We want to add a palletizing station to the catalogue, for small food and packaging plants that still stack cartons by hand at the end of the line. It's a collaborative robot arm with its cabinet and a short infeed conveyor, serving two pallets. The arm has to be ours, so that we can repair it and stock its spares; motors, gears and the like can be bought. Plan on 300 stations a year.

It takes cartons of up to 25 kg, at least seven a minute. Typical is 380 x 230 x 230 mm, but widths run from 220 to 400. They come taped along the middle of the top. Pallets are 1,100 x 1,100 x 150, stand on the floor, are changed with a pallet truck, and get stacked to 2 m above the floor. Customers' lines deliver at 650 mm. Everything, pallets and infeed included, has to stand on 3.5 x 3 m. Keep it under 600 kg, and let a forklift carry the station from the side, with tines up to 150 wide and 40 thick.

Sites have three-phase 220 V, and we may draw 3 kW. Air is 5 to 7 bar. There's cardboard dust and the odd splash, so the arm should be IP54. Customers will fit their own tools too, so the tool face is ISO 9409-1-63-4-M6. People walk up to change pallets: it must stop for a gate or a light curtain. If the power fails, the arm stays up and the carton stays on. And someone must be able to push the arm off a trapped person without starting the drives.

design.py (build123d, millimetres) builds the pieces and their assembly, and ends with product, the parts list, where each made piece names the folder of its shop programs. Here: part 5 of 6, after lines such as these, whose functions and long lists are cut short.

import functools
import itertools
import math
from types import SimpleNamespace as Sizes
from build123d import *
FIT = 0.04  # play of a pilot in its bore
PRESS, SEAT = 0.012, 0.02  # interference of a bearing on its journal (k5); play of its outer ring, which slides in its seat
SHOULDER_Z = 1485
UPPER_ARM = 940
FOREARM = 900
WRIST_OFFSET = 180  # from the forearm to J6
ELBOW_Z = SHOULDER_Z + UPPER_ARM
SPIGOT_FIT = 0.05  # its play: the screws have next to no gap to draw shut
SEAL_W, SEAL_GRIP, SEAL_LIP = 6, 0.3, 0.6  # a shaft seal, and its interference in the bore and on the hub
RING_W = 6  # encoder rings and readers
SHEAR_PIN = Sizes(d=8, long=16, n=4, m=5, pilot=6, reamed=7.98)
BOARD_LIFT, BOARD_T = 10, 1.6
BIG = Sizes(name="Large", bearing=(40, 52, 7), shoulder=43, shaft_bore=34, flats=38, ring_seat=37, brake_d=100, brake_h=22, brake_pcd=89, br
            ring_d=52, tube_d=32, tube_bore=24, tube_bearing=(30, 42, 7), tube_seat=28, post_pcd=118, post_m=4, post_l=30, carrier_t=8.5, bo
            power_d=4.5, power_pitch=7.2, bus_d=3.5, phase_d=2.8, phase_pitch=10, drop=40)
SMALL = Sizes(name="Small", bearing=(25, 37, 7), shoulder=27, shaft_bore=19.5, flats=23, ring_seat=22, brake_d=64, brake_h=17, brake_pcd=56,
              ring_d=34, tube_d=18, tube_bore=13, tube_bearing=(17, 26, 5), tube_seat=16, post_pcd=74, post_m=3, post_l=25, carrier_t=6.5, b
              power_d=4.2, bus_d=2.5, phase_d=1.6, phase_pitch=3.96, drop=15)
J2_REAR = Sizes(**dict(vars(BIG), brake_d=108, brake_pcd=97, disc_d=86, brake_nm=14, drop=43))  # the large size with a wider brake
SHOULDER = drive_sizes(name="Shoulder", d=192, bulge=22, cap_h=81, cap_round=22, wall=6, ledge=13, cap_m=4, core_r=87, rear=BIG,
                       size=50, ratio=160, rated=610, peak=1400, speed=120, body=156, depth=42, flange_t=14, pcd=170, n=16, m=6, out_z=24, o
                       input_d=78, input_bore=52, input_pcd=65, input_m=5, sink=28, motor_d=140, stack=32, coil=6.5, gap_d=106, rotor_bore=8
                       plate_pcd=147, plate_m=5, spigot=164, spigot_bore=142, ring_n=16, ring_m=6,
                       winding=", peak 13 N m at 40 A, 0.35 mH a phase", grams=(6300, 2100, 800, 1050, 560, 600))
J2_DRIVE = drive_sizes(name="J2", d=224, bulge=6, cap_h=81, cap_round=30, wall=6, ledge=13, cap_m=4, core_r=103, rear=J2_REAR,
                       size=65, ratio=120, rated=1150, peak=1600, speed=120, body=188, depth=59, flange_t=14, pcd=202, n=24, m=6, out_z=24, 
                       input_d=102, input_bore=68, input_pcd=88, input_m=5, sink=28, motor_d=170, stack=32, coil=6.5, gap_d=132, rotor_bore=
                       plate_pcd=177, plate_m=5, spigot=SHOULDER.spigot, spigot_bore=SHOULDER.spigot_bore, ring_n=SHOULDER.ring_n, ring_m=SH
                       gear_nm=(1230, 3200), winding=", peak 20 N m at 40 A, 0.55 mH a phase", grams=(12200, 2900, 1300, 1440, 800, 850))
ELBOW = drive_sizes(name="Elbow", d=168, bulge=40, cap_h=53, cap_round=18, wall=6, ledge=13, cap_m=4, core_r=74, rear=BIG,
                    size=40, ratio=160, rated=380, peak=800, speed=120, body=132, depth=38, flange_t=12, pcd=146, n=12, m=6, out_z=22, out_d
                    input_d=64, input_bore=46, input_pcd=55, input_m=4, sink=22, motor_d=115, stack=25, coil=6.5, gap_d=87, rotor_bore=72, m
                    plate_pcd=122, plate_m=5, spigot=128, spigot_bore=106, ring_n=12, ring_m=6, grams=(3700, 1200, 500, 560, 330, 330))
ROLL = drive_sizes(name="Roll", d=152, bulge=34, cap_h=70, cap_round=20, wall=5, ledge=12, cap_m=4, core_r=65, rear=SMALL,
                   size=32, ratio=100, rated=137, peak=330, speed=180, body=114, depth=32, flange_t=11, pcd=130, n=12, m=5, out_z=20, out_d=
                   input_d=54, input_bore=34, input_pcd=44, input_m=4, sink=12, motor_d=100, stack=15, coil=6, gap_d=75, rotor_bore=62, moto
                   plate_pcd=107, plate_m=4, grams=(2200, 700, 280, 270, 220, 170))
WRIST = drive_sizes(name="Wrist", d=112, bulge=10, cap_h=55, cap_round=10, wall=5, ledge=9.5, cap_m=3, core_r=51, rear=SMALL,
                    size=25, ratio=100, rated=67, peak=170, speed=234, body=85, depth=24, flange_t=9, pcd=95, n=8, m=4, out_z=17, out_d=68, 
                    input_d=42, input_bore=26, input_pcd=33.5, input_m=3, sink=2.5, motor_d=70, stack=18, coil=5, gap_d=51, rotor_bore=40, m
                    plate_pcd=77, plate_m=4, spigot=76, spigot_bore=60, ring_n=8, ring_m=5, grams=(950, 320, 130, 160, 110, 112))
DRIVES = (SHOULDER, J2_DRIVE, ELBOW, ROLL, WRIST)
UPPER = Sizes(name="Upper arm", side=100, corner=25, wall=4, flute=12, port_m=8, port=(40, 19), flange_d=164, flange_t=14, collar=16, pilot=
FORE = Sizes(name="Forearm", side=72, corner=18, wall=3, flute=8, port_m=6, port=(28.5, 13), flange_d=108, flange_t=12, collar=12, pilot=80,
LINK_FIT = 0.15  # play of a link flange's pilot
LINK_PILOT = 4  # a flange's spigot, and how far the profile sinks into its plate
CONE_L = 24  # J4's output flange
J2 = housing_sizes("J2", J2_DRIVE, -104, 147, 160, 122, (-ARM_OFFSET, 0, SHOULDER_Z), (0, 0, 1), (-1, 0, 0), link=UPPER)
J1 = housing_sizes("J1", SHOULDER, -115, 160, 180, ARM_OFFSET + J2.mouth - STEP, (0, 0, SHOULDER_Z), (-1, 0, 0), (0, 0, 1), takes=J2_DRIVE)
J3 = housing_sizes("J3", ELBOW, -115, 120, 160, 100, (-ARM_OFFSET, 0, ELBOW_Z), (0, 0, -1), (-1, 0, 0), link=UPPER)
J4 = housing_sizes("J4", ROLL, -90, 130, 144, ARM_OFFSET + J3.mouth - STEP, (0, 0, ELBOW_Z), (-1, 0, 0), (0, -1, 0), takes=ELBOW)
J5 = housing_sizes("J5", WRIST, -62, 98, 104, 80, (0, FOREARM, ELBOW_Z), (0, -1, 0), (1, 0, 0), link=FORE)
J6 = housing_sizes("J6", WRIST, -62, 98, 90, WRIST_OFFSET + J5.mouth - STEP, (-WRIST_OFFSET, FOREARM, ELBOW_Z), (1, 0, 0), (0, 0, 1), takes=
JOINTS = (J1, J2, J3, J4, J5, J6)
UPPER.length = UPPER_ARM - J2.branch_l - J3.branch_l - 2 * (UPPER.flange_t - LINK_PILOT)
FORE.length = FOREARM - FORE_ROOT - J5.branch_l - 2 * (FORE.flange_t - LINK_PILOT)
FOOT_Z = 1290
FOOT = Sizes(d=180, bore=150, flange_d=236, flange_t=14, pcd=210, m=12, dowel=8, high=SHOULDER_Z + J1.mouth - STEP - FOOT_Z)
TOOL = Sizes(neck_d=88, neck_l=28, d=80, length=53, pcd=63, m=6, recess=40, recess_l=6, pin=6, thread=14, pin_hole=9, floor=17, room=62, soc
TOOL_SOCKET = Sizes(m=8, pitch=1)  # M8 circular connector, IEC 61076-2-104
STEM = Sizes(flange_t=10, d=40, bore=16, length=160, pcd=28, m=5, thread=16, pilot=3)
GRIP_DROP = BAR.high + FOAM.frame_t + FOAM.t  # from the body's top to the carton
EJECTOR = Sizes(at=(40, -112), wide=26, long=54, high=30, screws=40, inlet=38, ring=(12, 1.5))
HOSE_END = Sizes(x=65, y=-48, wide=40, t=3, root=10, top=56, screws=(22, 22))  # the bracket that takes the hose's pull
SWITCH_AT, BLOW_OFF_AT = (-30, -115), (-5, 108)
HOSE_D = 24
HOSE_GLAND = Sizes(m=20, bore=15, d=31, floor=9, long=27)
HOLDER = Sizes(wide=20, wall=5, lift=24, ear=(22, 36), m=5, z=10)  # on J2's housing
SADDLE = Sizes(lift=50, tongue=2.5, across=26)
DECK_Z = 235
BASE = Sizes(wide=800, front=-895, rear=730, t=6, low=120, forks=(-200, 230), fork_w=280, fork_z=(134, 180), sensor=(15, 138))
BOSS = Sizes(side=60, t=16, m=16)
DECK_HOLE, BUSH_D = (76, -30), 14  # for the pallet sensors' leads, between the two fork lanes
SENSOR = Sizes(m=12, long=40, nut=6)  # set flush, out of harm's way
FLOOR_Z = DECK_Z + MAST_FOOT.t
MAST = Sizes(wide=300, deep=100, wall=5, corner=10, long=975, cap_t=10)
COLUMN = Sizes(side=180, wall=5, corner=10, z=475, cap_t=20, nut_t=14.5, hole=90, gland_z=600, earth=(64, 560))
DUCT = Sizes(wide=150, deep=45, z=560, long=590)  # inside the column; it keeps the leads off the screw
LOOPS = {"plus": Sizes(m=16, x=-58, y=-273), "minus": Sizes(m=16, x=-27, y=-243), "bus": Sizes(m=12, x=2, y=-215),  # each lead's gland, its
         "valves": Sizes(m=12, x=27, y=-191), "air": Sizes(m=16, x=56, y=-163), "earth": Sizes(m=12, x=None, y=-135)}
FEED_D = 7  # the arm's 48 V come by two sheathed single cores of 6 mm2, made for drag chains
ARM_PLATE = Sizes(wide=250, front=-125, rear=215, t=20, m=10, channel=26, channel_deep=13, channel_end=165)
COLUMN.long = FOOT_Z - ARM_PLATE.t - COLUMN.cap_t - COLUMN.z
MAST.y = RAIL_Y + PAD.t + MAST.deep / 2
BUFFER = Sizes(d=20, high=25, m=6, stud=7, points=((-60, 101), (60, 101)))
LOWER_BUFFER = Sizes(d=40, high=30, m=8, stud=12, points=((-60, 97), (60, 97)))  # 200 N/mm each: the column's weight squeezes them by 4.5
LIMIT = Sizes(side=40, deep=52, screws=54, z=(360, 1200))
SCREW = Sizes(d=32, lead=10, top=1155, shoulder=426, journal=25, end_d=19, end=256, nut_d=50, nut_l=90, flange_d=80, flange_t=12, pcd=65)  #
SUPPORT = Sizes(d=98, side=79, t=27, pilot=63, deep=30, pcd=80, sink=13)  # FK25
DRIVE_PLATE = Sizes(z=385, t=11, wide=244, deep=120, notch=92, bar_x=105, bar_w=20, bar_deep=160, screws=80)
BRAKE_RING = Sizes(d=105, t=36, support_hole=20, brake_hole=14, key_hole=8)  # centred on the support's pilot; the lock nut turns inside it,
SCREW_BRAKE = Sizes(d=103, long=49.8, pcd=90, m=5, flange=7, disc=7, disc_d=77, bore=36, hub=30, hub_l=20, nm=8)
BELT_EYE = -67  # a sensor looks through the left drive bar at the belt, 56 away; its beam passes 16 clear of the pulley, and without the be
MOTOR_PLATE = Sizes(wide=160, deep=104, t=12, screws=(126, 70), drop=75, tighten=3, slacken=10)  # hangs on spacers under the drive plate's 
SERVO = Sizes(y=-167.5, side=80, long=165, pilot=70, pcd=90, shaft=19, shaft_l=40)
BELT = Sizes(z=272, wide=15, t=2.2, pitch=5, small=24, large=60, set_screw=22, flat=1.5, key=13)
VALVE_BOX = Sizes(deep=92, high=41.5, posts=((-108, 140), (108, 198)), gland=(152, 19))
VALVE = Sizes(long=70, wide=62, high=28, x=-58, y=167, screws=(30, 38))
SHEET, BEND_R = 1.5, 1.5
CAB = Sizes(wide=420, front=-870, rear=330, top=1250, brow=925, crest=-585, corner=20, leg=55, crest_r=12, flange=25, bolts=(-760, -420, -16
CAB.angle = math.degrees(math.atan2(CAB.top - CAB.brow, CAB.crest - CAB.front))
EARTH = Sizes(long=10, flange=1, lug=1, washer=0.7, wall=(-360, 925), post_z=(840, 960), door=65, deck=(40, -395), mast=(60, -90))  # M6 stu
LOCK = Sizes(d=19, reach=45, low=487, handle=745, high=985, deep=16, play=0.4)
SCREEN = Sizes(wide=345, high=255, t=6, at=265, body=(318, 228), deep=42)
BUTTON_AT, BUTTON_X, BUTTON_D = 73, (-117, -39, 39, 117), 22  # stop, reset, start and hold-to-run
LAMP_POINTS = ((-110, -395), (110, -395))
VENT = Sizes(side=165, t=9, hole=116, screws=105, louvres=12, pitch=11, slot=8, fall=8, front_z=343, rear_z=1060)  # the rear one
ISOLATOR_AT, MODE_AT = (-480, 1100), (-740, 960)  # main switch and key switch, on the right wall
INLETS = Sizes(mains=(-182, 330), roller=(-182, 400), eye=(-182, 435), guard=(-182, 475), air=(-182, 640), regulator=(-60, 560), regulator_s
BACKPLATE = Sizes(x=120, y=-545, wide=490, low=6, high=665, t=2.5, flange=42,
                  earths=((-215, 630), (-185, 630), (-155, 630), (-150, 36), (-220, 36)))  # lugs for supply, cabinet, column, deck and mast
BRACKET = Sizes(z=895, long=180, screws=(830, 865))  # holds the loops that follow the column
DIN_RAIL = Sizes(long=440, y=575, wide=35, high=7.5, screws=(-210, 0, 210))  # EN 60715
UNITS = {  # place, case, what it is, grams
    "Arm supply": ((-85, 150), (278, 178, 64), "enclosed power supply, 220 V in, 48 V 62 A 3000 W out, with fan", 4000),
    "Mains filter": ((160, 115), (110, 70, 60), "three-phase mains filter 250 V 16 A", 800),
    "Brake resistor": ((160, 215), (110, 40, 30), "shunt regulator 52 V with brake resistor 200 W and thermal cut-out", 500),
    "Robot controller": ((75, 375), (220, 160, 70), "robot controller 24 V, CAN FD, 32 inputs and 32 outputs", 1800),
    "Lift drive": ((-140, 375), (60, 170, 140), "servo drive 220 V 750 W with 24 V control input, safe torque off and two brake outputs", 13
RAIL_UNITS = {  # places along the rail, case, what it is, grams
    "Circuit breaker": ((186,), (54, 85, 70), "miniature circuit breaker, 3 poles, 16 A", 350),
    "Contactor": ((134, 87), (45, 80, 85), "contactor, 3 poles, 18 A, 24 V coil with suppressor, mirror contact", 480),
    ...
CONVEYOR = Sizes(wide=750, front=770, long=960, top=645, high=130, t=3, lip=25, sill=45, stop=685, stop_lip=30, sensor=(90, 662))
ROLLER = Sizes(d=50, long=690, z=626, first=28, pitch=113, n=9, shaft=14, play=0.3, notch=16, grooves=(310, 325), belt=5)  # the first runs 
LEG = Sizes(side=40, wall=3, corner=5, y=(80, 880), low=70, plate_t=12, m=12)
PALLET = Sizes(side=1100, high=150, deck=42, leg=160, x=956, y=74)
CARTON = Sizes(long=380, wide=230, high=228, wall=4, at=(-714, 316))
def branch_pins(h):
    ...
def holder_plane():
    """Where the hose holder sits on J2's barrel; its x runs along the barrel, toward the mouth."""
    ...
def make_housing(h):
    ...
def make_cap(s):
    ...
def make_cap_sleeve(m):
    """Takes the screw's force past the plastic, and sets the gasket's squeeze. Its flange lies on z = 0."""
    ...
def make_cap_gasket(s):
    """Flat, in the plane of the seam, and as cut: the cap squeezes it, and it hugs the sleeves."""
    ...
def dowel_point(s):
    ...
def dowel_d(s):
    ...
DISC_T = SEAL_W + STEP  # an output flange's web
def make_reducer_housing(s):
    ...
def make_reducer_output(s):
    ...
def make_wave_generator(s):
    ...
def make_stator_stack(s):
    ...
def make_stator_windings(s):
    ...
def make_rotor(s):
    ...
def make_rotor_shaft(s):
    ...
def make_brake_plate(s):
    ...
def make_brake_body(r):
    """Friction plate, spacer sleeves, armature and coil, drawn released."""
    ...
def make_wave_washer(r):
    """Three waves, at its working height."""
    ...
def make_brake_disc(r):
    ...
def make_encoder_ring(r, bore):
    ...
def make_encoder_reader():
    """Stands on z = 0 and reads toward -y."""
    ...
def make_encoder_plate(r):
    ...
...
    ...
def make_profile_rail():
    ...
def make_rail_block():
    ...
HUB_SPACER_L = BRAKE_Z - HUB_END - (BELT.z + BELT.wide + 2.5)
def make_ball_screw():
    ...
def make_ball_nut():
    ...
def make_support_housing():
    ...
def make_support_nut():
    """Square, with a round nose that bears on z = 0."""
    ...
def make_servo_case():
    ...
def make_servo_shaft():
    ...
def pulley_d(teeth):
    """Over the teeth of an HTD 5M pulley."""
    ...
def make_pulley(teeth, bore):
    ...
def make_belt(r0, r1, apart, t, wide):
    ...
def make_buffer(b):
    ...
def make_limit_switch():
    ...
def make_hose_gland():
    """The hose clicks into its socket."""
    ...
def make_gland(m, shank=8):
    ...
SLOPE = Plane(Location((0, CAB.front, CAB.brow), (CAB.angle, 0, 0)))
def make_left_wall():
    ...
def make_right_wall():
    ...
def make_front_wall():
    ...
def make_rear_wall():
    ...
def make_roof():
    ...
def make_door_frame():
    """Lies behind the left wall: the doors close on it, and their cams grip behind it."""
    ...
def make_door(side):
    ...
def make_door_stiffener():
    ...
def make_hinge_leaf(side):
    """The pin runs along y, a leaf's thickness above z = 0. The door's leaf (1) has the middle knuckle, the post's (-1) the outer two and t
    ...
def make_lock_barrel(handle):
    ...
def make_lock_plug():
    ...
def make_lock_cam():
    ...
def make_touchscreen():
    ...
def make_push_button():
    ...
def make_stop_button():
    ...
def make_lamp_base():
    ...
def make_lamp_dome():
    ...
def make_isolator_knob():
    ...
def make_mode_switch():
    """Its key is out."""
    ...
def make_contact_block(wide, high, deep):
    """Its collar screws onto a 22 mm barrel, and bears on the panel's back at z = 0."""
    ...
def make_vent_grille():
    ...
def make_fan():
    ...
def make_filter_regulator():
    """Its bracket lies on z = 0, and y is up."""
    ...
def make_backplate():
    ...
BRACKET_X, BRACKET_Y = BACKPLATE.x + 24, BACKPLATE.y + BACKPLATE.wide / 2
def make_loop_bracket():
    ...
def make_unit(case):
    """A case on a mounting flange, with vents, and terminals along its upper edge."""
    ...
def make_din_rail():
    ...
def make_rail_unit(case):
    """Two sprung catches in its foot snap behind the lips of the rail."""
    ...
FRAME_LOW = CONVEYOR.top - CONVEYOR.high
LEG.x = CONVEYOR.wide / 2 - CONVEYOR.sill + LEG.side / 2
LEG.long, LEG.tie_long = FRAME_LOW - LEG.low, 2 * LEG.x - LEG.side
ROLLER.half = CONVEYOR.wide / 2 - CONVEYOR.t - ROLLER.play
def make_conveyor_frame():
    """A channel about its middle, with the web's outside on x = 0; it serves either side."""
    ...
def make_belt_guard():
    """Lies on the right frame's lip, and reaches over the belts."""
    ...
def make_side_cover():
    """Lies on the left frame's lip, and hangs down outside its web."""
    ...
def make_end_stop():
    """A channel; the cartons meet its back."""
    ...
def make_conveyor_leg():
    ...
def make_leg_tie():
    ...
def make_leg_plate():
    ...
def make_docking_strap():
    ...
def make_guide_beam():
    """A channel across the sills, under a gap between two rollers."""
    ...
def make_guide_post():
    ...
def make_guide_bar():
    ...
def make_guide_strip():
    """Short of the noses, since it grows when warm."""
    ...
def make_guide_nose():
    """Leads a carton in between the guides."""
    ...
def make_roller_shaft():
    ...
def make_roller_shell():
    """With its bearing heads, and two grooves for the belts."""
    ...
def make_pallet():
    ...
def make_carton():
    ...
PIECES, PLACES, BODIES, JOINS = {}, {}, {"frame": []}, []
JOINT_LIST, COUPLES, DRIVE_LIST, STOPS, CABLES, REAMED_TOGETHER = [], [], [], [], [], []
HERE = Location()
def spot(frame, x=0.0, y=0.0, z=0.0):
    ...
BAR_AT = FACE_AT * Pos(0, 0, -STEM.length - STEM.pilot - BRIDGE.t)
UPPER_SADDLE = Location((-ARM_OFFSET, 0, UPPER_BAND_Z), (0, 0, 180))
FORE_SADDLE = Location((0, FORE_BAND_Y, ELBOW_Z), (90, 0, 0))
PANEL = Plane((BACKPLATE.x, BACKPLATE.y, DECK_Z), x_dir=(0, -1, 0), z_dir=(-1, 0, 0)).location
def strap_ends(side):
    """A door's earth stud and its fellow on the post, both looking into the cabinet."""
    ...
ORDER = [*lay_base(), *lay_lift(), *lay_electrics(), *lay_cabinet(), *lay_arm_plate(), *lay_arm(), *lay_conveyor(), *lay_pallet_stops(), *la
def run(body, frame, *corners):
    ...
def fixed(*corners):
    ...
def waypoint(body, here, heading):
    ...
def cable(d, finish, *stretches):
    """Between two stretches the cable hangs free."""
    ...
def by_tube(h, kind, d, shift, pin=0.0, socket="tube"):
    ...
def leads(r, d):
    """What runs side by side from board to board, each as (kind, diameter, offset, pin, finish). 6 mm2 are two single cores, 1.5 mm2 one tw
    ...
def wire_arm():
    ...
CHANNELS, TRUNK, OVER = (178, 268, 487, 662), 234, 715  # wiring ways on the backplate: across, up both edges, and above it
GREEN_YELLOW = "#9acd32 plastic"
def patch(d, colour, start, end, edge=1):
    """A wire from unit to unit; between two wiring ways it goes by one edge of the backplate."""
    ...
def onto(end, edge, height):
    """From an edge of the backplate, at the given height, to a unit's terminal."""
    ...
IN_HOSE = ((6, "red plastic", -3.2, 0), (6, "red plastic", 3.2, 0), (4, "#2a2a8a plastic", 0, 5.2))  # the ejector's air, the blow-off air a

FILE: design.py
def wire_cabinet():
    contactors = [("Contactor", 0, 1, k) for k in (0, 1)]
    for d, colour, *ends in (
            (6, "black", ("Circuit breaker", 0, -1), ("Mains filter", 20)), (6, "black", ("Mains filter", -20), ("Contactor", 10, 1, 0)), (6, "black", ("Contactor", 10, -1, 0), ("Contactor", 10, -1, 1)),
            (6, "black", contactors[1], ("Arm supply", 100)), (6, "black", ("Contactor", 14, 1, 1), ("Lift drive", 20), -1), (5, "black", ("Mains filter", 0), ("Control supply", 15, -1)),
            (5, "red", ("Control supply", 0), ("Terminal block", 15)), (4, "red", ("Terminal block", 20, -1), ("Robot controller", -100)), (4, "red", ("Terminal block", -10), ("Safety relay", -6)),
            (3, "blue", ("Safety relay", 0), ("Contactor", -15, 1, 0)), (3, "blue", ("Safety relay", 6), ("Contactor", -15, 1, 1)), (3, "blue", ("Safety relay", -6, -1), ("Lift drive", 8)),
            (3, "blue", ("Safety relay", 0, -1), ("Robot controller", -60)), (4, "violet", ("Robot controller", -88), ("Lift drive", 0)), (6, "black", ("Arm supply", 60), ("Brake resistor", 0)),
            (FEED_D, "orange", ("Arm supply", -60), ("Arm breaker", 0, -1), -1), (3, "white", ("Safety relay", 12), ("Contactor", -8, 1, 0)), (3, "white", ("Safety relay", 18), ("Contactor", -8, 1, 1)),
            (4, "red", ("Safety relay", -14), ("Roller driver", 4)), (3, "grey", ("Roller driver", -6, -1), ("Robot controller", -52)),
            (4, "red", ("Terminal block", 4), ("Speed monitor", -6)), (4, "grey", ("Lift drive", -15), ("Speed monitor", 0, -1)), (3, "blue", ("Speed monitor", 2), ("Safety relay", -19)),
            (3, "blue", ("Safety relay", -10), ("Release relay", 0)), (3, "white", ("Release relay", 5, -1), ("Safety relay", -21, -1)),
            (3, "red", ("Terminal block", -14), ("Release relay", 6)), (3, "red", ("Release relay", -1, -1), ("Release diode", -3, -1)), (3, "orange", ("Release diode", 6), ("Arm breaker", 5)),
            (4, "black", ("Terminal block", -20, -1), ("Arm supply", -95), -1)):
        patch(d, colour, *ends)
    inputs = (("Robot controller", along) for along in range(-45, 110, 10))

    x, wall, gap_y = -INLETS.mains[0], CAB.wide / 2 - SHEET, BRACKET_Y + 22  # the way past the mast, and round the backplate's edge
    (y, z), inlet, (breaker_x,) = ISOLATOR_AT, INLETS.mains[1], RAIL_UNITS["Circuit breaker"][0]
    outdoors = lambda x, d, y: fixed((x, CONVEYOR.front + CONVEYOR.long, d / 2), (x, BASE.rear + 32, d / 2), (x, BASE.rear + 32, DECK_Z + 1.2 * d), (x, y, DECK_Z + 1.2 * d))
    cable(12, "black rubber", outdoors(x, 12, CAB.rear + 75) + fixed((x, CAB.rear + 75, inlet), (x, y, inlet), (x, y, z - 28)))
    cable(8, "black plastic", fixed((wall - 40, y, z + 28), (wall - 40, y, z + 70), (wall - 40, y - 100, z + 70)) + run("frame", PANEL, (breaker_x, OVER + 40, 30), (breaker_x, DIN_RAIL.y + 42.5, 30)))
    (supply_x, lug_y), (cabinet_x, _), (column_x, _), deck_lug, mast_lug = BACKPLATE.earths
    cable(4, GREEN_YELLOW, fixed((x, y + 14, z - 28), (x, y + 14, DECK_Z + OVER + 40), (x, y + 70, DECK_Z + OVER)) + run("frame", PANEL, (supply_x, OVER, 3), (supply_x, lug_y + 6, 2.2)))
    y, z = EARTH.wall
    cable(4, GREEN_YELLOW, fixed((wall - 2.5, y, z + 6), (wall - 2.5, y, z + 45)) + run("frame", PANEL, (cabinet_x, z + 45 - DECK_Z, 3), (cabinet_x, lug_y + 6, 2.2)))
    (stud_x, y), (lug_x, lug_up) = EARTH.deck, deck_lug
    cable(4, GREEN_YELLOW, fixed((stud_x + 6, y, DECK_Z + 2.5)) + run("frame", PANEL, (lug_x, 2.5, 2.2), (lug_x, lug_up - 6, 2.2)))
    (stud_x, y), (lug_x, lug_up) = EARTH.mast, mast_lug
    cable(4, GREEN_YELLOW, fixed((stud_x, y - 6, FLOOR_Z + 2.5), (stud_x, y - 110, FLOOR_Z + 2.5)) + run("frame", PANEL, (lug_x - 55, lug_up, 2.2), (lug_x - 6, lug_up, 2.2)))
    for side, door in ((-1, "front door"), (1, "rear door")):  # each strap hangs in a loop, so that its door can swing
        on_door, on_post = (Pos(at.position) for at in strap_ends(side))
        cable(4, GREEN_YELLOW, run("frame", on_post, (2.5, 0, -6), (5, 0, -80)) + run(door, on_door, (6.5, 0, -80), (2.5, 0, -6)))

    for k, (button, end) in enumerate(zip(BUTTON_X, (("Safety relay", 6, -1), ("Safety relay", 12, -1), next(inputs), ("Safety relay", 17, -1)))):
        back = -SHEET - (32 if k else 44)
        cable(4, "grey plastic", run("frame", SLOPE.location, (button, BUTTON_AT, back), (button, BUTTON_AT, back - 20)) + onto(end, 1, OVER - 25))
    cable(4, "grey plastic", fixed((wall - 44, *MODE_AT), (wall - 70, *MODE_AT)) + onto(("Safety relay", 21), 1, OVER - 25))
    cable(6, "grey plastic", run("frame", SLOPE.location, (60, SCREEN.at, -SCREEN.deep), (60, SCREEN.at, -SCREEN.deep - 40)) + onto(next(inputs), 1, OVER))
    for lamp in LAMP_POINTS:
        cable(4, "grey plastic", fixed((*lamp, CAB.top - SHEET - 32), (*lamp, CAB.top - 90)) + onto(next(inputs), -1, OVER + 120))
    for colour, along in (("red", 0), ("black", 6)):
        z = VENT.front_z + along
        cable(2, f"{colour} plastic", fixed((60, CAB.front + 14, z), (95, CAB.front + 14, z)) + onto(("Terminal block", along, -1), 1, z - DECK_Z))
    for d, colour, r, z, along in ((7, "orange", SERVO.side / 2, 435, -22), (6, "grey", 34, 462, -10)):
        cable(d, f"{colour} plastic", fixed((0, SERVO.y - r, z), (0, BRACKET_Y - 11, z)) + onto(("Lift drive", along), -1, z - DECK_Z))
    z = BRAKE_Z - 35
    cable(4, "red plastic", fixed((0, -SCREW_BRAKE.d / 2, z), (0, -80, z), (90, -100, z), (90, gap_y, z)) + onto(("Lift drive", 0, -1), -1, z - DECK_Z + 15))
    eye_x, z = DRIVE_PLATE.bar_w / 2 - DRIVE_PLATE.bar_x - SENSOR.long, BELT.z + BELT.wide / 2
    cable(4, "yellow plastic", fixed((eye_x, BELT_EYE, z), (eye_x - 25, BELT_EYE, z), (eye_x - 25, gap_y, z), (60, gap_y, z)) + onto(("Safety relay", -9, -1), -1, 60))
    for k, z in enumerate(LIMIT.z):
        y, low = MAST.y - MAST.deep / 2 - 10 - 8 * k, FLOOR_Z + 7
        cable(4, "yellow plastic", fixed((LIMIT.side / 2, y, z + 14), (55 + 10 * k, y, z + 14), (55 + 10 * k, y, low), (x - 10 + 6 * k, y, low), (x - 10 + 6 * k, gap_y, low), (100, gap_y, low))
              + onto(next(inputs) if k else ("Safety relay", -12, -1), -1, 50))
    for side in (-1, 1):
        x_in, (y, z), (hole_x, hole_y) = side * (BASE.wide / 2 - SENSOR.long), BASE.sensor, DECK_HOLE
        lead_x, low = hole_x + side * 2.3, FLOOR_Z + 18
        cable(4, "yellow plastic", fixed((x_in, y, z), (x_in - side * 60, y, z), (lead_x, hole_y, z), (lead_x, hole_y, low), (lead_x, gap_y, low)) + onto(next(inputs), -1, 70))

    first = CONVEYOR.front + ROLLER.first
    inward = lambda z, y: fixed((x, y, z), (x, gap_y, z), (100, gap_y, z))
    indoors = lambda z, shift: fixed((x + shift, BASE.rear - 80, DECK_Z + 4), (x, CAB.rear + 110 + 2 * shift, DECK_Z + 4)) + inward(z, CAB.rear + 110 + 2 * shift)
    cable(6, "yellow plastic", inward(INLETS.guard[1], CAB.rear - 8) + onto(("Safety relay", -18, -1), -1, 270))
    eye_x, eye_z = CONVEYOR.sensor
    cable(4, "yellow plastic", fixed((eye_x, CONVEYOR.front - SENSOR.long, eye_z), (eye_x, CONVEYOR.front - 70, eye_z), (eye_x + 60, CONVEYOR.front - 70, DECK_Z + 4)) + indoors(INLETS.eye[1], 5) + onto(next(inputs), -1, 230))
    end = ROLLER.long / 2 + 13
    cable(4, "black plastic", fixed((end, first, ROLLER.z - ROLLER.shaft / 2), (end, first, ROLLER.z - 50), (end - 90, first, FRAME_LOW - 30), (x + 25, BASE.rear, DECK_Z + 20)) + indoors(INLETS.roller[1], -5) + onto(("Roller driver", 4, -1), -1, 200))

    reg_x, reg_y, reg_z = -INLETS.regulator[0], CAB.rear + 29, INLETS.regulator[1] - 32
    cable(8, "#2a6fd6 plastic", outdoors(reg_x - 70, 8, reg_y) + fixed((reg_x - 70, reg_y, reg_z), (reg_x - 25, reg_y, reg_z)))

    # Six loops hang from the bracket and follow the column, each gripped at both ends. Inside the column the leads rise in their duct.
    face, low = -COLUMN.side / 2, COLUMN.gland_z - 75

    def loop(name):
        y, gland_x = LOOPS[name].y, LOOPS[name].x
        hung, sag = fixed((BRACKET_X, y, BRACKET.z + 70 + (y - BRACKET_Y) / 3), (BRACKET_X, y, BRACKET.z - 15)), run("column", HERE, (BRACKET_X, y, low + 40), (BRACKET_X, y, low))
        if gland_x is None:
            return hung, sag
        return hung, sag + run("column", HERE, (gland_x, face - 62, low), (gland_x, face - 62, COLUMN.gland_z), (gland_x, face + 35, COLUMN.gland_z), (gland_x, face + 35, DUCT.z + DUCT.long + 28))

    sources = {"plus": ("Arm breaker", -2), "minus": ("Arm supply", -80), "bus": ("Robot controller", -75)}
    for (name, source), (kind, d, offset, pin, finish) in zip(sources.items(), leads(BIG, FEED_D)):
        hung, rising = loop(name)
        cable(d, finish, onto(source, -1, hung[0][1].Z - DECK_Z)[::-1] + hung, rising + run("column", HERE, (-offset, 0, FOOT_Z - 65)) + by_tube(J1, kind, d, Pos(-offset, 0, 0), pin)[::-1])
    (hung, sag), (stud_x, stud_z) = loop("earth"), COLUMN.earth
    cable(4, GREEN_YELLOW, run("frame", PANEL, (column_x, lug_y + 6, 2.2), (column_x, hung[0][1].Z - DECK_Z, 3)) + hung,
          sag + run("column", HERE, (stud_x, face - 3, low), (stud_x, face - 2.5, stud_z - 6)))
    channel, valve_x, valve_z = FOOT_Z - ARM_PLATE.channel_deep / 2, VALVE.x + VALVE.long / 2, FOOT_Z + VALVE.high / 2
    to_valve = lambda x, y: run("column", HERE, (x, 18, FOOT_Z - 80), (x, 18, channel), (x, VALVE.y - 41, channel), (x, y, valve_z), (valve_x, y, valve_z))
    hung, rising = loop("air")
    air_z, above = INLETS.air[1], hung[0][1]
    cable(8, "#2a6fd6 plastic", fixed((reg_x + 25, reg_y, reg_z), (reg_x + 60, reg_y, reg_z), (reg_x + 60, reg_y + 45, air_z), (x, reg_y + 45, air_z), (x, CAB.rear - 40, air_z), (x, 0, air_z),
                                      (x, 0, above.Z + 60), (above.X, above.Y, above.Z + 60)) + hung[1:], rising + to_valve(8, VALVE.y + 19))
    hung, rising = loop("valves")
    cable(4, "grey plastic", onto(next(inputs), -1, hung[0][1].Z - DECK_Z)[::-1] + hung, rising + to_valve(-8, VALVE.y - 15))
    gland_y, gland_z = VALVE_BOX.gland[0], FOOT_Z + VALVE_BOX.gland[1]
    for (d, finish, aside, above), port in zip(IN_HOSE, (-26, 12, -7)):
        y, z = gland_y + aside, gland_z + above
        cable(d, finish, run("column", HERE, (valve_x, VALVE.y + port, valve_z + 9), (30, VALVE.y + port, valve_z + 9), (90, y, z), (ARM_PLATE.wide / 2 + HOSE_GLAND.floor, y, z)))

    patch(4, "red", ("Terminal block", 13, -1), ("Lift drive", -5))  # the drive's logic, encoder and brake outputs stay live while the contactors are open
    patch(6, "orange", ("Arm breaker", -6), ("Brake resistor", 20))  # from the arm's side, so that the bus stays clamped when the breaker trips

def dress_arm():
    """The hose from the valves to the gripper, with a loop at each joint."""
    held = lambda frame, *heading: ((*spot(frame), *heading),)
    gripped = (HOSE_GLAND.floor, HOSE_GLAND.long + 3)
    hose = [("column", tuple(p for out in gripped for p in held(Pos(ARM_PLATE.wide / 2 + out, VALVE_BOX.gland[0], FOOT_Z + VALVE_BOX.gland[1]), 1, 0, 0))
             + ((290, 40, 1320), (290, -120, 1343), (200, -235, 1335))),
            ("shoulder", ((50, -275, 1305), (-115, -265, 1274), (-235, -195, 1278))),
            ("upper arm", ((-240, -138, 1375),) + held(J2.at * holder_plane().location * Pos(0, 0, HOLDER.lift), 0, 0, 1) + ((-225, -205, 1765), (-225, -185, 2010))
             + held(UPPER_SADDLE * Pos(0, UPPER.side / 2 + SADDLE.lift), 0, 0, 1) + ((-290, -125, 2470), (-300, -90, 2620))),
            ("elbow", ((-165, 0, 2745), (50, 130, 2670), (90, 240, 2580))),
            ("forearm", ((45, 400, 2525), (0, 570, 2511)) + held(FORE_SADDLE * Pos(0, FORE.side / 2 + SADDLE.lift), 0, 1, 0) + ((0, 900, 2510), (5, 1030, 2490))),
            ("wrist", ((120, 1050, 2440), (140, 900, 2385))),
            ("tool", ((72, 845, 2285), (0, 850, 2210)) + tuple(p for out in gripped[::-1] for p in held(BAR_AT * hose_end_plane().location * Pos(0, 0, out), -1, 0, 0)))]
    points = [(body, Vector(p[:3]), p[3:]) for body, some in hose for p in some]
    through = [waypoint(body, here, heading or (here - points[k - 1][1]).normalized() + (points[k + 1][1] - here).normalized()) for k, (body, here, heading) in enumerate(points)]
    CABLES.append({"d": HOSE_D, "finish": "black plastic", "through": through})
    (ex, ey), (bx, by), (sx, sy), z = EJECTOR.at, BLOW_OFF_AT, SWITCH_AT, EJECTOR.inlet
    ends = ((ex, [(ex, ey + 8, z)]), (-42, [(-42, 30, z), (bx, by - 40, 80), (bx, by, 80), (bx, by, 19)]), (5, [(sx, sy + 35, 62), (sx, sy, 62), (sx, sy, 32)]))
    for (d, finish, aside, above), (turn_x, rest) in zip(IN_HOSE, ends):
        cable(d, finish, run("tool", BAR_AT, *[(x, HOSE_END.y + aside, z + above) for x in (HOSE_END.x + HOSE_GLAND.floor, turn_x)], *rest))


wire_arm()
wire_cabinet()
dress_arm()



TOOL_DROP = ELBOW_Z - BAR_AT.position.Z + GRIP_DROP


def pose(x, y, z, turn=0, lift=90, roll=0):
    """Joint values that bring the foam pad, level, to a point."""
    out, up = math.sqrt(x * x + y * y - WRIST_OFFSET**2), z + TOOL_DROP - SHOULDER_Z - lift
    span = math.hypot(out, up)
    swing = math.degrees(math.atan2(y, x) - math.atan2(out, -WRIST_OFFSET))
    lean = math.degrees(math.atan2(up, out) + math.acos((UPPER_ARM**2 + span**2 - FOREARM**2) / (2 * UPPER_ARM * span))) - 90
    elbow = math.degrees(math.acos((UPPER_ARM**2 + FOREARM**2 - span**2) / (2 * UPPER_ARM * FOREARM))) - 90
    return {name: round(v, 1) for name, v in zip(("lift", "J1", "J2", "J3", "J4", "J5", "J6"), (lift, swing, lean, elbow, roll, -lean - elbow, turn - swing))}


PICK = (0, CONVEYOR.front + CARTON.long / 2, ROLLER.z + ROLLER.d / 2 + CARTON.high)
DROP = (CARTON.at[0] - CARTON.wide / 2, CARTON.at[1] - CARTON.long / 2, PALLET.high + 3 * CARTON.high)
SHOW = [{"move": {**pose(*PICK[:2], PICK[2] + 200), "roller 1": 720}, "seconds": 1.4}, {"move": pose(*PICK), "seconds": 0.6},
        {"move": pose(*PICK[:2], PICK[2] + 400, lift=130), "seconds": 0.9}, {"move": {**pose(*DROP[:2], DROP[2] + 350, 90, 190), "roller 1": 1440}, "seconds": 1.4},
        {"move": pose(*DROP, 90, 250), "seconds": 0.8}, {"move": pose(*DROP[:2], DROP[2] + 450, 90, 310, 25), "seconds": 0.9}, {"move": pose(*PICK[:2], PICK[2] + 700, 0, 310), "seconds": 1.2}]


# ================================================================ Close sizes


def fits(face, *rounds, true_to=0.03):
    """A piece that seats on the point face, and its round fits as (diameter, z, band); the first is the register that the others run true to."""
    return {"general": "ISO 2768-mK", "datums": [list(face), [rounds[0][0] / 2, 0, rounds[0][1]]],
            "features": [{"at": [d / 2, 0, z], "size": band, "ra": 0.8, **({"position": true_to} if k else {})} for k, (d, z, band) in enumerate(rounds)]}


TOLERANCES = {"together": REAMED_TOGETHER, "Tool flange": fits((0, TOOL.pcd / 2, -TOOL.length), (TOOL.recess, TOOL.recess_l / 2 - TOOL.length, "H7"), (WRIST.spigot, -3, "H8"))}
for h in JOINTS:
    s = h.drive
    TOLERANCES[f"{h.axis} housing"] = fits((s.pcd / 2, 0, h.seat), (s.body, h.seat + s.depth / 2, "H7"), (s.motor_d, h.seat + s.stack_z + s.stack / 2, "H7"),
                                           (s.coil_bore, h.seat + s.plate_z - 2, "H7"), (s.seal_bore, h.mouth + SEAL_W / 2, "H8"))
    TOLERANCES[f"{h.axis} housing"]["features"].append({"at": [h.branch_l - 3, (h.link.pilot if h.link else h.takes.spigot) / 2, 0], "size": "H8"})
for s in DRIVES:
    r, (bore, outer, wide) = s.rear, s.rear.bearing
    TOLERANCES[f"{s.name} rotor shaft"] = fits((s.input_bore / 2 + 1, 0, s.input_end), (s.input_d + FIT, s.input_end - 1, "H7"), (bore + PRESS, s.bearing_z + wide / 2, "h5"),
                                               (s.rotor_bore - FIT, s.stack_z + s.stack / 2, "h7"), (r.ring_seat - FIT, s.motor_ring_z + RING_W / 2, "h7"))
    TOLERANCES[f"{s.name} rotor shaft"]["features"] += [{"at": [0, side * r.flats / 2, s.brake_z + r.brake_h / 2], "place": 0.03} for side in (1, -1)]  # the brake's disc floats on them
    TOLERANCES[f"{s.name} brake plate"] = fits((s.plate_pcd / 2, 0, s.plate_z), (s.coil_bore - FIT, s.plate_z - 1, "h7"), (outer + SEAT, s.bearing_z + wide / 2, "H7"))
    journal = r.tube_bearing[0]
    spigot = (FORE.pilot, s.rim_z - CONE_L + 3, "H8") if s is ROLL else (s.spigot - SPIGOT_FIT, s.rim_z - 3, "h7")
    TOLERANCES[f"{s.name} output flange"] = fits((journal / 2 + 3, 0, -s.out_z), (s.out_d + FIT, 1 - s.out_z, "H7"), spigot, (journal, s.rim_z + DISC_T / 2, "H7"),
                                                 (s.hub_d, SEAL_W / 2 - s.skirt, "h9"), true_to=0.04)
    TOLERANCES[f"{s.name} output flange"]["features"].append({"at": [*dowel_point(s)[0], s.rim_z + DISC_T / 2], "d": dowel_d(s), "size": "H7", "position": 0.05})
    TOLERANCES[f"{s.name} cable tube"] = fits(((journal + r.tube_d) / 4, 0, -s.out_z), (journal - FIT, s.rim_z + DISC_T / 2, "h7"), (journal + PRESS, s.carrier_z + 3, "h6"),
                                              (r.tube_seat - FIT, s.out_ring_z + RING_W / 2, "h7"), true_to=0.05)
for r in (BIG, SMALL):
    TOLERANCES[f"{r.name} encoder plate"] = fits((r.tube_bearing[1] / 2 + 3, 0, 0), (r.tube_bearing[1] + SEAT, r.carrier_t / 2, "H7"))
for link in (UPPER, FORE):
    TOLERANCES[f"{link.name} flange"] = fits((link.pcd / 2, 0, 0), (link.pilot - LINK_FIT, -LINK_PILOT / 2, "h8"))
TOLERANCES["Arm foot"] = fits((0, FOOT.pcd / 2, 0), (SHOULDER.spigot, FOOT.high - 3, "H7"))
TOLERANCES["Gripper stem"] = fits((0, TOOL.pcd / 2, 0), (TOOL.recess - FIT, 2, "h7"), (STEM.d, -STEM.length - 1, "h9"), true_to=0.2)
TOLERANCES["Gripper bridge"] = fits((0, 0, -STEM.pilot), (STEM.d + 0.1, -STEM.pilot / 2, "H9"))
TOLERANCES["Drive plate"] = fits((0, SUPPORT.pcd / 2, DRIVE_PLATE.t), (SUPPORT.pilot + FIT, DRIVE_PLATE.t / 2, "H8"))
TOLERANCES["Brake ring"] = fits((0, SUPPORT.pcd / 2, BRAKE_RING.t), (SUPPORT.pilot + FIT, BRAKE_RING.t / 2, "H8"))
for name, places in (("Arm foot", foot_pins()), *((f"{h.axis} housing", branch_pins(h)) for h in (J1, J4)), *((f"{s.name} output flange", spigot_pins(s)) for s in (SHOULDER, J2_DRIVE, ELBOW))):
    TOLERANCES[name]["features"] += [{"at": spot(place, z=-4), "d": SHEAR_PIN.reamed, "size": "H7"} for place in places]


def copies(name, piece):
    return [place * piece for place in PLACES[name]]


if __name__ == "__main__":
    assembly = Compound(children=[
        *copies("Deck", make_deck()),  # Deck
        *copies("Mast bearer", make_mast_bearer()),  # Mast bearer
        *copies("Base rib", make_base_rib()),  # Base rib
        *copies("Front skirt", make_front_skirt()),  # Front skirt
        *copies("Rear skirt", make_rear_skirt()),  # Rear skirt
        *copies("Side skirt", make_side_skirt()),  # Side skirt
        *copies("Foot tube", make_foot_tube()),  # Foot tube
        *copies("Cross beam", make_cross_beam()),  # Cross beam
        *copies("Tube cap", make_tube_cap()),  # Tube cap
        *copies("Foot boss", make_foot_boss()),  # Foot boss
        *copies("Backplate upright", make_backplate_upright()),  # Backplate upright
        *copies("Pallet stop", make_pallet_stop()),  # Pallet stop
        *copies("Cable bush", make_cable_bush()),  # Cable bush
        *copies("Levelling foot", make_levelling_foot(BOSS.m, 110, 130)),  # Levelling foot
        *copies("Pallet sensor", make_sensor()),  # Pallet sensor
        *copies("Mast foot", make_mast_foot()),  # Mast foot
        *copies("Mast", make_mast()),  # Mast
        *copies("Mast cap", make_mast_cap()),  # Mast cap
        *copies("Drive bar", make_drive_bar()),  # Drive bar
        *copies("Stop block", make_stop_block()),  # Stop block
        *copies("Belt sensor", make_sensor()),  # Belt sensor
        *copies("Rail pad", make_rail_pad()),  # Rail pad
        *copies("Profile rail", make_profile_rail()),  # Profile rail
        *copies("Rail carriage block", make_rail_block()),  # Rail carriage block
        *copies("Buffer", make_buffer(BUFFER)),  # Buffer
        *copies("Lower buffer", make_buffer(LOWER_BUFFER)),  # Lower buffer
        *copies("Limit switch", make_limit_switch()),  # Limit switch
        *copies("Column", make_column()),  # Column
        *copies("Column cap", make_column_cap()),  # Column cap
        *copies("Nut plate", make_nut_plate()),  # Nut plate
        *copies("Lift carriage", make_lift_carriage()),  # Lift carriage
        *copies("Carriage rib", make_carriage_rib()),  # Carriage rib
        *copies("Lead duct", make_lead_duct()),  # Lead duct
        *copies("Ball screw", make_ball_screw()),  # Ball screw
        *copies("Ball nut", make_ball_nut()),  # Ball nut
        *copies("Drive plate", make_drive_plate()),  # Drive plate
        *copies("Brake ring", make_brake_ring()),  # Brake ring
        *copies("Screw brake body", make_screw_brake_body()),  # Screw brake body
        *copies("Screw brake disc", make_screw_brake_disc()),  # Screw brake disc
        *copies("Hub spacer", make_ring(SCREW.end_d + 0.1, SCREW.journal, HUB_SPACER_L)),  # Hub spacer
        *copies("Support bearing housing", make_support_housing()),  # Support bearing housing
        *copies("Support bearing inner ring", make_ring(SCREW.journal, 36, SCREW.shoulder - RACE_Z)),  # Support bearing inner ring
        *copies("Support lock nut", make_support_nut()),  # Support lock nut
        *copies("Lift motor", make_servo_case()),  # Lift motor
        *copies("Lift motor shaft", make_servo_shaft()),  # Lift motor shaft
        *copies("Parallel key", make_parallel_key()),  # Parallel key
        *copies("Screw pulley", make_pulley(BELT.large, SCREW.end_d)),  # Screw pulley
        *copies("Motor pulley", make_pulley(BELT.small, SERVO.shaft)),  # Motor pulley
        *copies("Lift belt", make_belt(pulley_d(BELT.large) / 2, pulley_d(BELT.small) / 2, -SERVO.y, BELT.t, BELT.wide)),  # Lift belt
        *copies("Motor plate", make_motor_plate()),  # Motor plate
        *copies("Motor spacer", make_ring(8.4, 16, MOTOR_PLATE.drop)),  # Motor spacer
        *copies("Gland M16", make_gland(16)),  # Gland M16
        *copies("Gland M12", make_gland(12)),  # Gland M12
        *copies("Stop plate", make_stop_plate()),  # Stop plate
        *copies("Backplate", make_backplate()),  # Backplate
        *copies("Clinch nut M4", make_clinch_nut(4)),  # Clinch nut M4
        *copies("Arm supply", make_unit(UNITS["Arm supply"][1])),  # Arm supply
        *copies("Mains filter", make_unit(UNITS["Mains filter"][1])),  # Mains filter
        *copies("Brake resistor", make_unit(UNITS["Brake resistor"][1])),  # Brake resistor
        *copies("Robot controller", make_unit(UNITS["Robot controller"][1])),  # Robot controller
        *copies("Lift drive", make_unit(UNITS["Lift drive"][1])),  # Lift drive
        *copies("Mounting rail", make_din_rail()),  # Mounting rail
        *copies("Circuit breaker", make_rail_unit(RAIL_UNITS["Circuit breaker"][1])),  # Circuit breaker
        *copies("Contactor", make_rail_unit(RAIL_UNITS["Contactor"][1])),  # Contactor
        *copies("Safety relay", make_rail_unit(RAIL_UNITS["Safety relay"][1])),  # Safety relay
        *copies("Speed monitor", make_rail_unit(RAIL_UNITS["Speed monitor"][1])),  # Speed monitor
        *copies("Release relay", make_rail_unit(RAIL_UNITS["Release relay"][1])),  # Release relay
        *copies("Control supply", make_rail_unit(RAIL_UNITS["Control supply"][1])),  # Control supply
        *copies("Terminal block", make_rail_unit(RAIL_UNITS["Terminal block"][1])),  # Terminal block
        *copies("Roller driver", make_rail_unit(RAIL_UNITS["Roller driver"][1])),  # Roller driver
        *copies("Release diode", make_rail_unit(RAIL_UNITS["Release diode"][1])),  # Release diode
        *copies("Arm breaker", make_rail_unit(RAIL_UNITS["Arm breaker"][1])),  # Arm breaker
        *copies("Earth lug", make_ring(6.4, 12, EARTH.lug)),  # Earth lug
        *copies("Toothed lock washer M6", make_ring(6.4, 11, EARTH.washer)),  # Toothed lock washer M6
        *copies("Loop bracket", make_loop_bracket()),  # Loop bracket
        *copies("Gland nut M16", make_nut(16, 22, 5)),  # Gland nut M16
        *copies("Gland nut M12", make_nut(12, 17, 5)),  # Gland nut M12
        *copies("Left wall", make_left_wall()),  # Left wall
        *copies("Door frame", make_door_frame()),  # Door frame
        *copies("Right wall", make_right_wall()),  # Right wall
        *copies("Front wall", make_front_wall()),  # Front wall
        *copies("Rear wall", make_rear_wall()),  # Rear wall
        *copies("Roof", make_roof()),  # Roof
        *copies("Clinch nut M6", make_clinch_nut(6)),  # Clinch nut M6
        *copies("Earth stud", make_earth_stud()),  # Earth stud
        *copies("Touchscreen", make_touchscreen()),  # Touchscreen
        *copies("Stop legend plate", make_ring(BUTTON_D + 0.4, 60, 1)),  # Stop legend plate
        *copies("Emergency stop button", make_stop_button()),  # Emergency stop button
        *copies("Stop contact block", make_contact_block(30, 38, 32)),  # Stop contact block
        *copies("Push button", make_push_button()),  # Push button
        *copies("Contact block", make_contact_block(28, 28, 20)),  # Contact block
        *copies("Hold-to-run contact block", make_contact_block(30, 38, 20)),  # Hold-to-run contact block
        *copies("Mode switch", make_mode_switch()),  # Mode switch
        *copies("Mode contact block", make_contact_block(30, 38, 32)),  # Mode contact block
        *copies("Lamp base", make_lamp_base()),  # Lamp base
        *copies("Lamp socket", make_contact_block(28, 28, 20)),  # Lamp socket
        *copies("Lamp dome", make_lamp_dome()),  # Lamp dome
        *copies("Isolator legend plate", make_ring(BUTTON_D + 0.4, 66, 1)),  # Isolator legend plate
        *copies("Isolator knob", make_isolator_knob()),  # Isolator knob
        *copies("Isolator", make_contact_block(48, 56, 48)),  # Isolator
        *copies("Vent grille", make_vent_grille()),  # Vent grille
        *copies("Fan", make_fan()),  # Fan
        *copies("Mains cable gland", make_gland(20)),  # Mains cable gland
        *copies("Guard socket", make_panel_socket(16, 19, 15, 8)),  # Guard socket
        *copies("Gland nut M20", make_nut(20, 26, 5)),  # Gland nut M20
        *copies("Filter regulator", make_filter_regulator()),  # Filter regulator
        *copies("Front door", make_door(-1)),  # Front door
        *copies("Door stiffener", make_door_stiffener()),  # Door stiffener
        *copies("Cam lock barrel", make_lock_barrel(handle=False)),  # Cam lock barrel
        *copies("Cam lock plug", make_lock_plug()),  # Cam lock plug
        *copies("Lock nut", make_nut(LOCK.d, 22, 4)),  # Lock nut
        *copies("Lock cam", make_lock_cam()),  # Lock cam
        *copies("Door handle barrel", make_lock_barrel(handle=True)),  # Door handle barrel
        *copies("Door handle plug", make_lock_plug()),  # Door handle plug
        *copies("Hinge door leaf", make_hinge_leaf(1)),  # Hinge door leaf
        *copies("Hinge post leaf", make_hinge_leaf(-1)),  # Hinge post leaf
        *copies("Rear door", make_door(1)),  # Rear door
        *copies("Arm plate", make_arm_plate()),  # Arm plate
        *copies("Valve terminal", make_valve_terminal()),  # Valve terminal
        *copies("Cover spacer", make_ring(5.3, 10, VALVE_BOX.high - SHEET)),  # Cover spacer
        *copies("Valve cover", make_valve_cover()),  # Valve cover
        *copies("Hose gland", make_hose_gland()),  # Hose gland
        *copies("Arm foot", make_arm_foot()),  # Arm foot
        *copies("Upper arm profile", make_link_profile(UPPER)),  # Upper arm profile
        *copies("Upper arm flange", make_link_flange(UPPER)),  # Upper arm flange
        *copies("Hose saddle", make_hose_saddle()),  # Hose saddle
        *copies("Upper arm hose band", make_hose_band(UPPER)),  # Upper arm hose band
        *copies("Forearm profile", make_link_profile(FORE)),  # Forearm profile
        *copies("Forearm flange", make_link_flange(FORE)),  # Forearm flange
        *copies("Forearm hose band", make_hose_band(FORE)),  # Forearm hose band
        *copies("J1 housing", make_housing(J1)),  # J1 housing
        *copies("Shoulder motor stator", make_stator_stack(SHOULDER)),  # Shoulder motor stator
        *copies("Shoulder motor windings", make_stator_windings(SHOULDER)),  # Shoulder motor windings
        *copies("Shoulder motor rotor", make_rotor(SHOULDER)),  # Shoulder motor rotor
        *copies("Shoulder reducer housing", make_reducer_housing(SHOULDER)),  # Shoulder reducer housing
        *copies("Shoulder reducer output", make_reducer_output(SHOULDER)),  # Shoulder reducer output
        *copies("Shoulder wave generator", make_wave_generator(SHOULDER)),  # Shoulder wave generator
        *copies("Shoulder rotor shaft", make_rotor_shaft(SHOULDER)),  # Shoulder rotor shaft
        *copies("Shoulder shaft seal", make_shaft_seal(SHOULDER)),  # Shoulder shaft seal
        *copies("Shoulder output flange", make_output_flange(SHOULDER)),  # Shoulder output flange
        *copies("Shoulder cable tube", make_cable_tube(SHOULDER)),  # Shoulder cable tube
        *copies("Large rotor bearing inner ring", make_inner_ring(*BIG.bearing)),  # Large rotor bearing inner ring
        *copies("Large rotor bearing outer ring", make_outer_ring(*BIG.bearing)),  # Large rotor bearing outer ring
        *copies("Shoulder brake plate", make_brake_plate(SHOULDER)),  # Shoulder brake plate
        *copies("Large standoff", make_post(BIG)),  # Large standoff
        *copies("Large brake body", make_brake_body(J2_REAR)),  # Large brake body
        *copies("Large brake disc", make_brake_disc(J2_REAR)),  # Large brake disc
        *copies("Swing brake body", make_brake_body(BIG)),  # Swing brake body
        *copies("Swing brake disc", make_brake_disc(BIG)),  # Swing brake disc
        *copies("Elbow brake body", make_brake_body(BIG)),  # Elbow brake body
        *copies("Elbow brake disc", make_brake_disc(BIG)),  # Elbow brake disc
        *copies("Large wave washer", make_wave_washer(BIG)),  # Large wave washer
        *copies("Large motor encoder ring", make_encoder_ring(BIG, BIG.ring_seat)),  # Large motor encoder ring
        *copies("Large tube bearing inner ring", make_inner_ring(*BIG.tube_bearing)),  # Large tube bearing inner ring
        *copies("Large tube bearing outer ring", make_outer_ring(*BIG.tube_bearing)),  # Large tube bearing outer ring
        *copies("Large encoder plate", make_encoder_plate(BIG)),  # Large encoder plate
        *copies("Large motor encoder reader", make_encoder_reader()),  # Large motor encoder reader
        *copies("Large output encoder ring", make_encoder_ring(BIG, BIG.tube_seat)),  # Large output encoder ring
        *copies("Large output encoder reader", make_encoder_reader()),  # Large output encoder reader
        *copies("Large board spacer", make_ring(BIG.post_m + 0.2, 2 * BIG.post_m, BOARD_LIFT)),  # Large board spacer
        *copies("Large drive board", make_drive_board(BIG)),  # Large drive board
        *copies("Shoulder cap gasket", make_cap_gasket(SHOULDER)),  # Shoulder cap gasket
        *copies("Cap sleeve M4", make_cap_sleeve(4)),  # Cap sleeve M4
        *copies("Gap pad", make_gap_pad()),  # Gap pad
        *copies("Shoulder cap", make_cap(SHOULDER)),  # Shoulder cap
        *copies("J2 housing", make_housing(J2)),  # J2 housing
        *copies("J2 motor stator", make_stator_stack(J2_DRIVE)),  # J2 motor stator
        *copies("J2 motor windings", make_stator_windings(J2_DRIVE)),  # J2 motor windings
        *copies("J2 motor rotor", make_rotor(J2_DRIVE)),  # J2 motor rotor
        *copies("J2 reducer housing", make_reducer_housing(J2_DRIVE)),  # J2 reducer housing
        *copies("J2 reducer output", make_reducer_output(J2_DRIVE)),  # J2 reducer output
        *copies("J2 wave generator", make_wave_generator(J2_DRIVE)),  # J2 wave generator
        *copies("J2 rotor shaft", make_rotor_shaft(J2_DRIVE)),  # J2 rotor shaft
        *copies("J2 shaft seal", make_shaft_seal(J2_DRIVE)),  # J2 shaft seal
        *copies("J2 output flange", make_output_flange(J2_DRIVE)),  # J2 output flange
        *copies("J2 cable tube", make_cable_tube(J2_DRIVE)),  # J2 cable tube
        *copies("J2 brake plate", make_brake_plate(J2_DRIVE)),  # J2 brake plate
        *copies("J2 cap gasket", make_cap_gasket(J2_DRIVE)),  # J2 cap gasket
        *copies("J2 cap", make_cap(J2_DRIVE)),  # J2 cap
        *copies("J3 housing", make_housing(J3)),  # J3 housing
        *copies("Elbow motor stator", make_stator_stack(ELBOW)),  # Elbow motor stator
        *copies("Elbow motor windings", make_stator_windings(ELBOW)),  # Elbow motor windings
        *copies("Elbow motor rotor", make_rotor(ELBOW)),  # Elbow motor rotor
        *copies("Elbow reducer housing", make_reducer_housing(ELBOW)),  # Elbow reducer housing
        *copies("Elbow reducer output", make_reducer_output(ELBOW)),  # Elbow reducer output
        *copies("Elbow wave generator", make_wave_generator(ELBOW)),  # Elbow wave generator
        *copies("Elbow rotor shaft", make_rotor_shaft(ELBOW)),  # Elbow rotor shaft
        *copies("Elbow shaft seal", make_shaft_seal(ELBOW)),  # Elbow shaft seal
        *copies("Elbow output flange", make_output_flange(ELBOW)),  # Elbow output flange
        *copies("Elbow cable tube", make_cable_tube(ELBOW)),  # Elbow cable tube
        *copies("Elbow brake plate", make_brake_plate(ELBOW)),  # Elbow brake plate
        *copies("Elbow cap gasket", make_cap_gasket(ELBOW)),  # Elbow cap gasket
        *copies("Elbow cap", make_cap(ELBOW)),  # Elbow cap
        *copies("J4 housing", make_housing(J4)),  # J4 housing
        *copies("Roll motor stator", make_stator_stack(ROLL)),  # Roll motor stator
        *copies("Roll motor windings", make_stator_windings(ROLL)),  # Roll motor windings
        *copies("Roll motor rotor", make_rotor(ROLL)),  # Roll motor rotor
        *copies("Roll reducer housing", make_reducer_housing(ROLL)),  # Roll reducer housing
        *copies("Roll reducer output", make_reducer_output(ROLL)),  # Roll reducer output
        *copies("Roll wave generator", make_wave_generator(ROLL)),  # Roll wave generator
        *copies("Roll rotor shaft", make_rotor_shaft(ROLL)),  # Roll rotor shaft
        *copies("Roll shaft seal", make_shaft_seal(ROLL)),  # Roll shaft seal
        *copies("Roll output flange", make_output_flange(ROLL)),  # Roll output flange
        *copies("Roll cable tube", make_cable_tube(ROLL)),  # Roll cable tube
        *copies("Small rotor bearing inner ring", make_inner_ring(*SMALL.bearing)),  # Small rotor bearing inner ring
        *copies("Small rotor bearing outer ring", make_outer_ring(*SMALL.bearing)),  # Small rotor bearing outer ring
        *copies("Roll brake plate", make_brake_plate(ROLL)),  # Roll brake plate
        *copies("Small standoff", make_post(SMALL)),  # Small standoff
        *copies("Small brake body", make_brake_body(SMALL)),  # Small brake body
        *copies("Small brake disc", make_brake_disc(SMALL)),  # Small brake disc

        *copies("Small wave washer", make_wave_washer(SMALL)),  # Small wave washer
        *copies("Small motor encoder ring", make_encoder_ring(SMALL, SMALL.ring_seat)),  # Small motor encoder ring
        *copies("Small tube bearing inner ring", make_inner_ring(*SMALL.tube_bearing)),  # Small tube bearing inner ring
        *copies("Small tube bearing outer ring", make_outer_ring(*SMALL.tube_bearing)),  # Small tube bearing outer ring
        *copies("Small encoder plate", make_encoder_plate(SMALL)),  # Small encoder plate
        *copies("Small motor encoder reader", make_encoder_reader()),  # Small motor encoder reader
        *copies("Small output encoder ring", make_encoder_ring(SMALL, SMALL.tube_seat)),  # Small output encoder ring
        *copies("Small output encoder reader", make_encoder_reader()),  # Small output encoder reader
        *copies("Small board spacer", make_ring(SMALL.post_m + 0.2, 2 * SMALL.post_m, BOARD_LIFT)),  # Small board spacer
        *copies("Small drive board", make_drive_board(SMALL)),  # Small drive board
        *copies("Roll cap gasket", make_cap_gasket(ROLL)),  # Roll cap gasket
        *copies("Roll cap", make_cap(ROLL)),  # Roll cap
        *copies("J5 housing", make_housing(J5)),  # J5 housing
        *copies("Wrist motor stator", make_stator_stack(WRIST)),  # Wrist motor stator
        *copies("Wrist motor windings", make_stator_windings(WRIST)),  # Wrist motor windings
        *copies("Wrist motor rotor", make_rotor(WRIST)),  # Wrist motor rotor
        *copies("Wrist reducer housing", make_reducer_housing(WRIST)),  # Wrist reducer housing
        *copies("Wrist reducer output", make_reducer_output(WRIST)),  # Wrist reducer output
        *copies("Wrist wave generator", make_wave_generator(WRIST)),  # Wrist wave generator
        *copies("Wrist rotor shaft", make_rotor_shaft(WRIST)),  # Wrist rotor shaft
        *copies("Wrist shaft seal", make_shaft_seal(WRIST)),  # Wrist shaft seal
        *copies("Wrist output flange", make_output_flange(WRIST)),  # Wrist output flange
        *copies("Wrist cable tube", make_cable_tube(WRIST)),  # Wrist cable tube
        *copies("Wrist brake plate", make_brake_plate(WRIST)),  # Wrist brake plate
        *copies("Wrist cap gasket", make_cap_gasket(WRIST)),  # Wrist cap gasket
        *copies("Cap sleeve M3", make_cap_sleeve(3)),  # Cap sleeve M3
        *copies("Wrist cap", make_cap(WRIST)),  # Wrist cap
        *copies("J6 housing", make_housing(J6)),  # J6 housing
        *copies("Tool flange", make_tool_flange()),  # Tool flange
        *copies("Tool socket", make_panel_socket(TOOL_SOCKET.m, 10, 9, 8)),  # Tool socket
        *copies("Gripper stem", make_gripper_stem()),  # Gripper stem
        *copies("Gripper bridge", make_gripper_bridge()),  # Gripper bridge
        *copies("Gripper body", make_gripper_body()),  # Gripper body
        *copies("Gripper gasket", make_gripper_gasket()),  # Gripper gasket
        *copies("Gripper end cap", make_gripper_end_cap()),  # Gripper end cap
        *copies("Check valve", make_check_valve()),  # Check valve
        *copies("Cell frame", make_cell_frame()),  # Cell frame
        *copies("Foam pad", make_foam_pad()),  # Foam pad
        *copies("O-ring", make_o_ring(*EJECTOR.ring)),  # O-ring
        *copies("Ejector", make_ejector()),  # Ejector
        *copies("Vacuum switch", make_vacuum_switch()),  # Vacuum switch
        *copies("Blow-off fitting", make_push_in_fitting()),  # Blow-off fitting
        *copies("Hose bracket", make_hose_bracket()),  # Hose bracket
        *copies("Hose holder", make_hose_holder()),  # Hose holder
        *copies("Conveyor frame", make_conveyor_frame()),  # Conveyor frame
        *copies("End stop", make_end_stop()),  # End stop
        *copies("Conveyor leg", make_conveyor_leg()),  # Conveyor leg
        *copies("Leg plate", make_leg_plate()),  # Leg plate
        *copies("Leg tie", make_leg_tie()),  # Leg tie
        *copies("Guide beam", make_guide_beam()),  # Guide beam
        *copies("Docking strap", make_docking_strap()),  # Docking strap
        *copies("Conveyor foot", make_levelling_foot(LEG.m, 60, 100)),  # Conveyor foot
        *copies("Motor roller shaft", make_roller_shaft()),  # Motor roller shaft
        *copies("Motor roller shell", make_roller_shell()),  # Motor roller shell
        *copies("Roller shaft", make_roller_shaft()),  # Roller shaft
        *copies("Roller shell", make_roller_shell()),  # Roller shell
        *copies("Roller belt", make_belt(ROLLER.d / 2 - 6, ROLLER.d / 2 - 6, ROLLER.pitch, ROLLER.belt, ROLLER.belt)),  # Roller belt
        *copies("Belt guard", make_belt_guard()),  # Belt guard
        *copies("Side cover", make_side_cover()),  # Side cover
        *copies("Guide bar", make_guide_bar()),  # Guide bar
        *copies("Guide strip", make_guide_strip()),  # Guide strip
        *copies("Guide nose", make_guide_nose()),  # Guide nose
        *copies("Guide post", make_guide_post()),  # Guide post
        *copies("Carton sensor", make_sensor()),  # Carton sensor
        *copies("Pallet", make_pallet()),  # Pallet
        *copies("Carton", make_carton()),  # Carton
        *copies("Button screw M4x16", make_screw("ISO7380", 4, 16)),  # Button screw M4x16
        *copies("Button screw M4x6, thread lock", make_screw("ISO7380", 4, 6)),  # Button screw M4x6, thread lock
        *copies("Button screw M5x6, thread lock", make_screw("ISO7380", 5, 6)),  # Button screw M5x6, thread lock
        *copies("Button screw M5x8, thread lock", make_screw("ISO7380", 5, 8)),  # Button screw M5x8, thread lock
        *copies("Button screw M8x16, thread lock", make_screw("ISO7380", 8, 16)),  # Button screw M8x16, thread lock
        *copies("Cap screw M10x25, thread lock", make_screw("ISO4762", 10, 25)),  # Cap screw M10x25, thread lock
        *copies("Cap screw M12x30, thread lock", make_screw("ISO4762", 12, 30)),  # Cap screw M12x30, thread lock
        *copies("Cap screw M16x45, thread lock", make_screw("ISO4762", 16, 45)),  # Cap screw M16x45, thread lock
        *copies("Cap screw M3x10, thread lock", make_screw("ISO4762", 3, 10)),  # Cap screw M3x10, thread lock
        *copies("Cap screw M3x20, thread lock", make_screw("ISO4762", 3, 20)),  # Cap screw M3x20, thread lock
        *copies("Cap screw M3x25, thread lock", make_screw("ISO4762", 3, 25)),  # Cap screw M3x25, thread lock
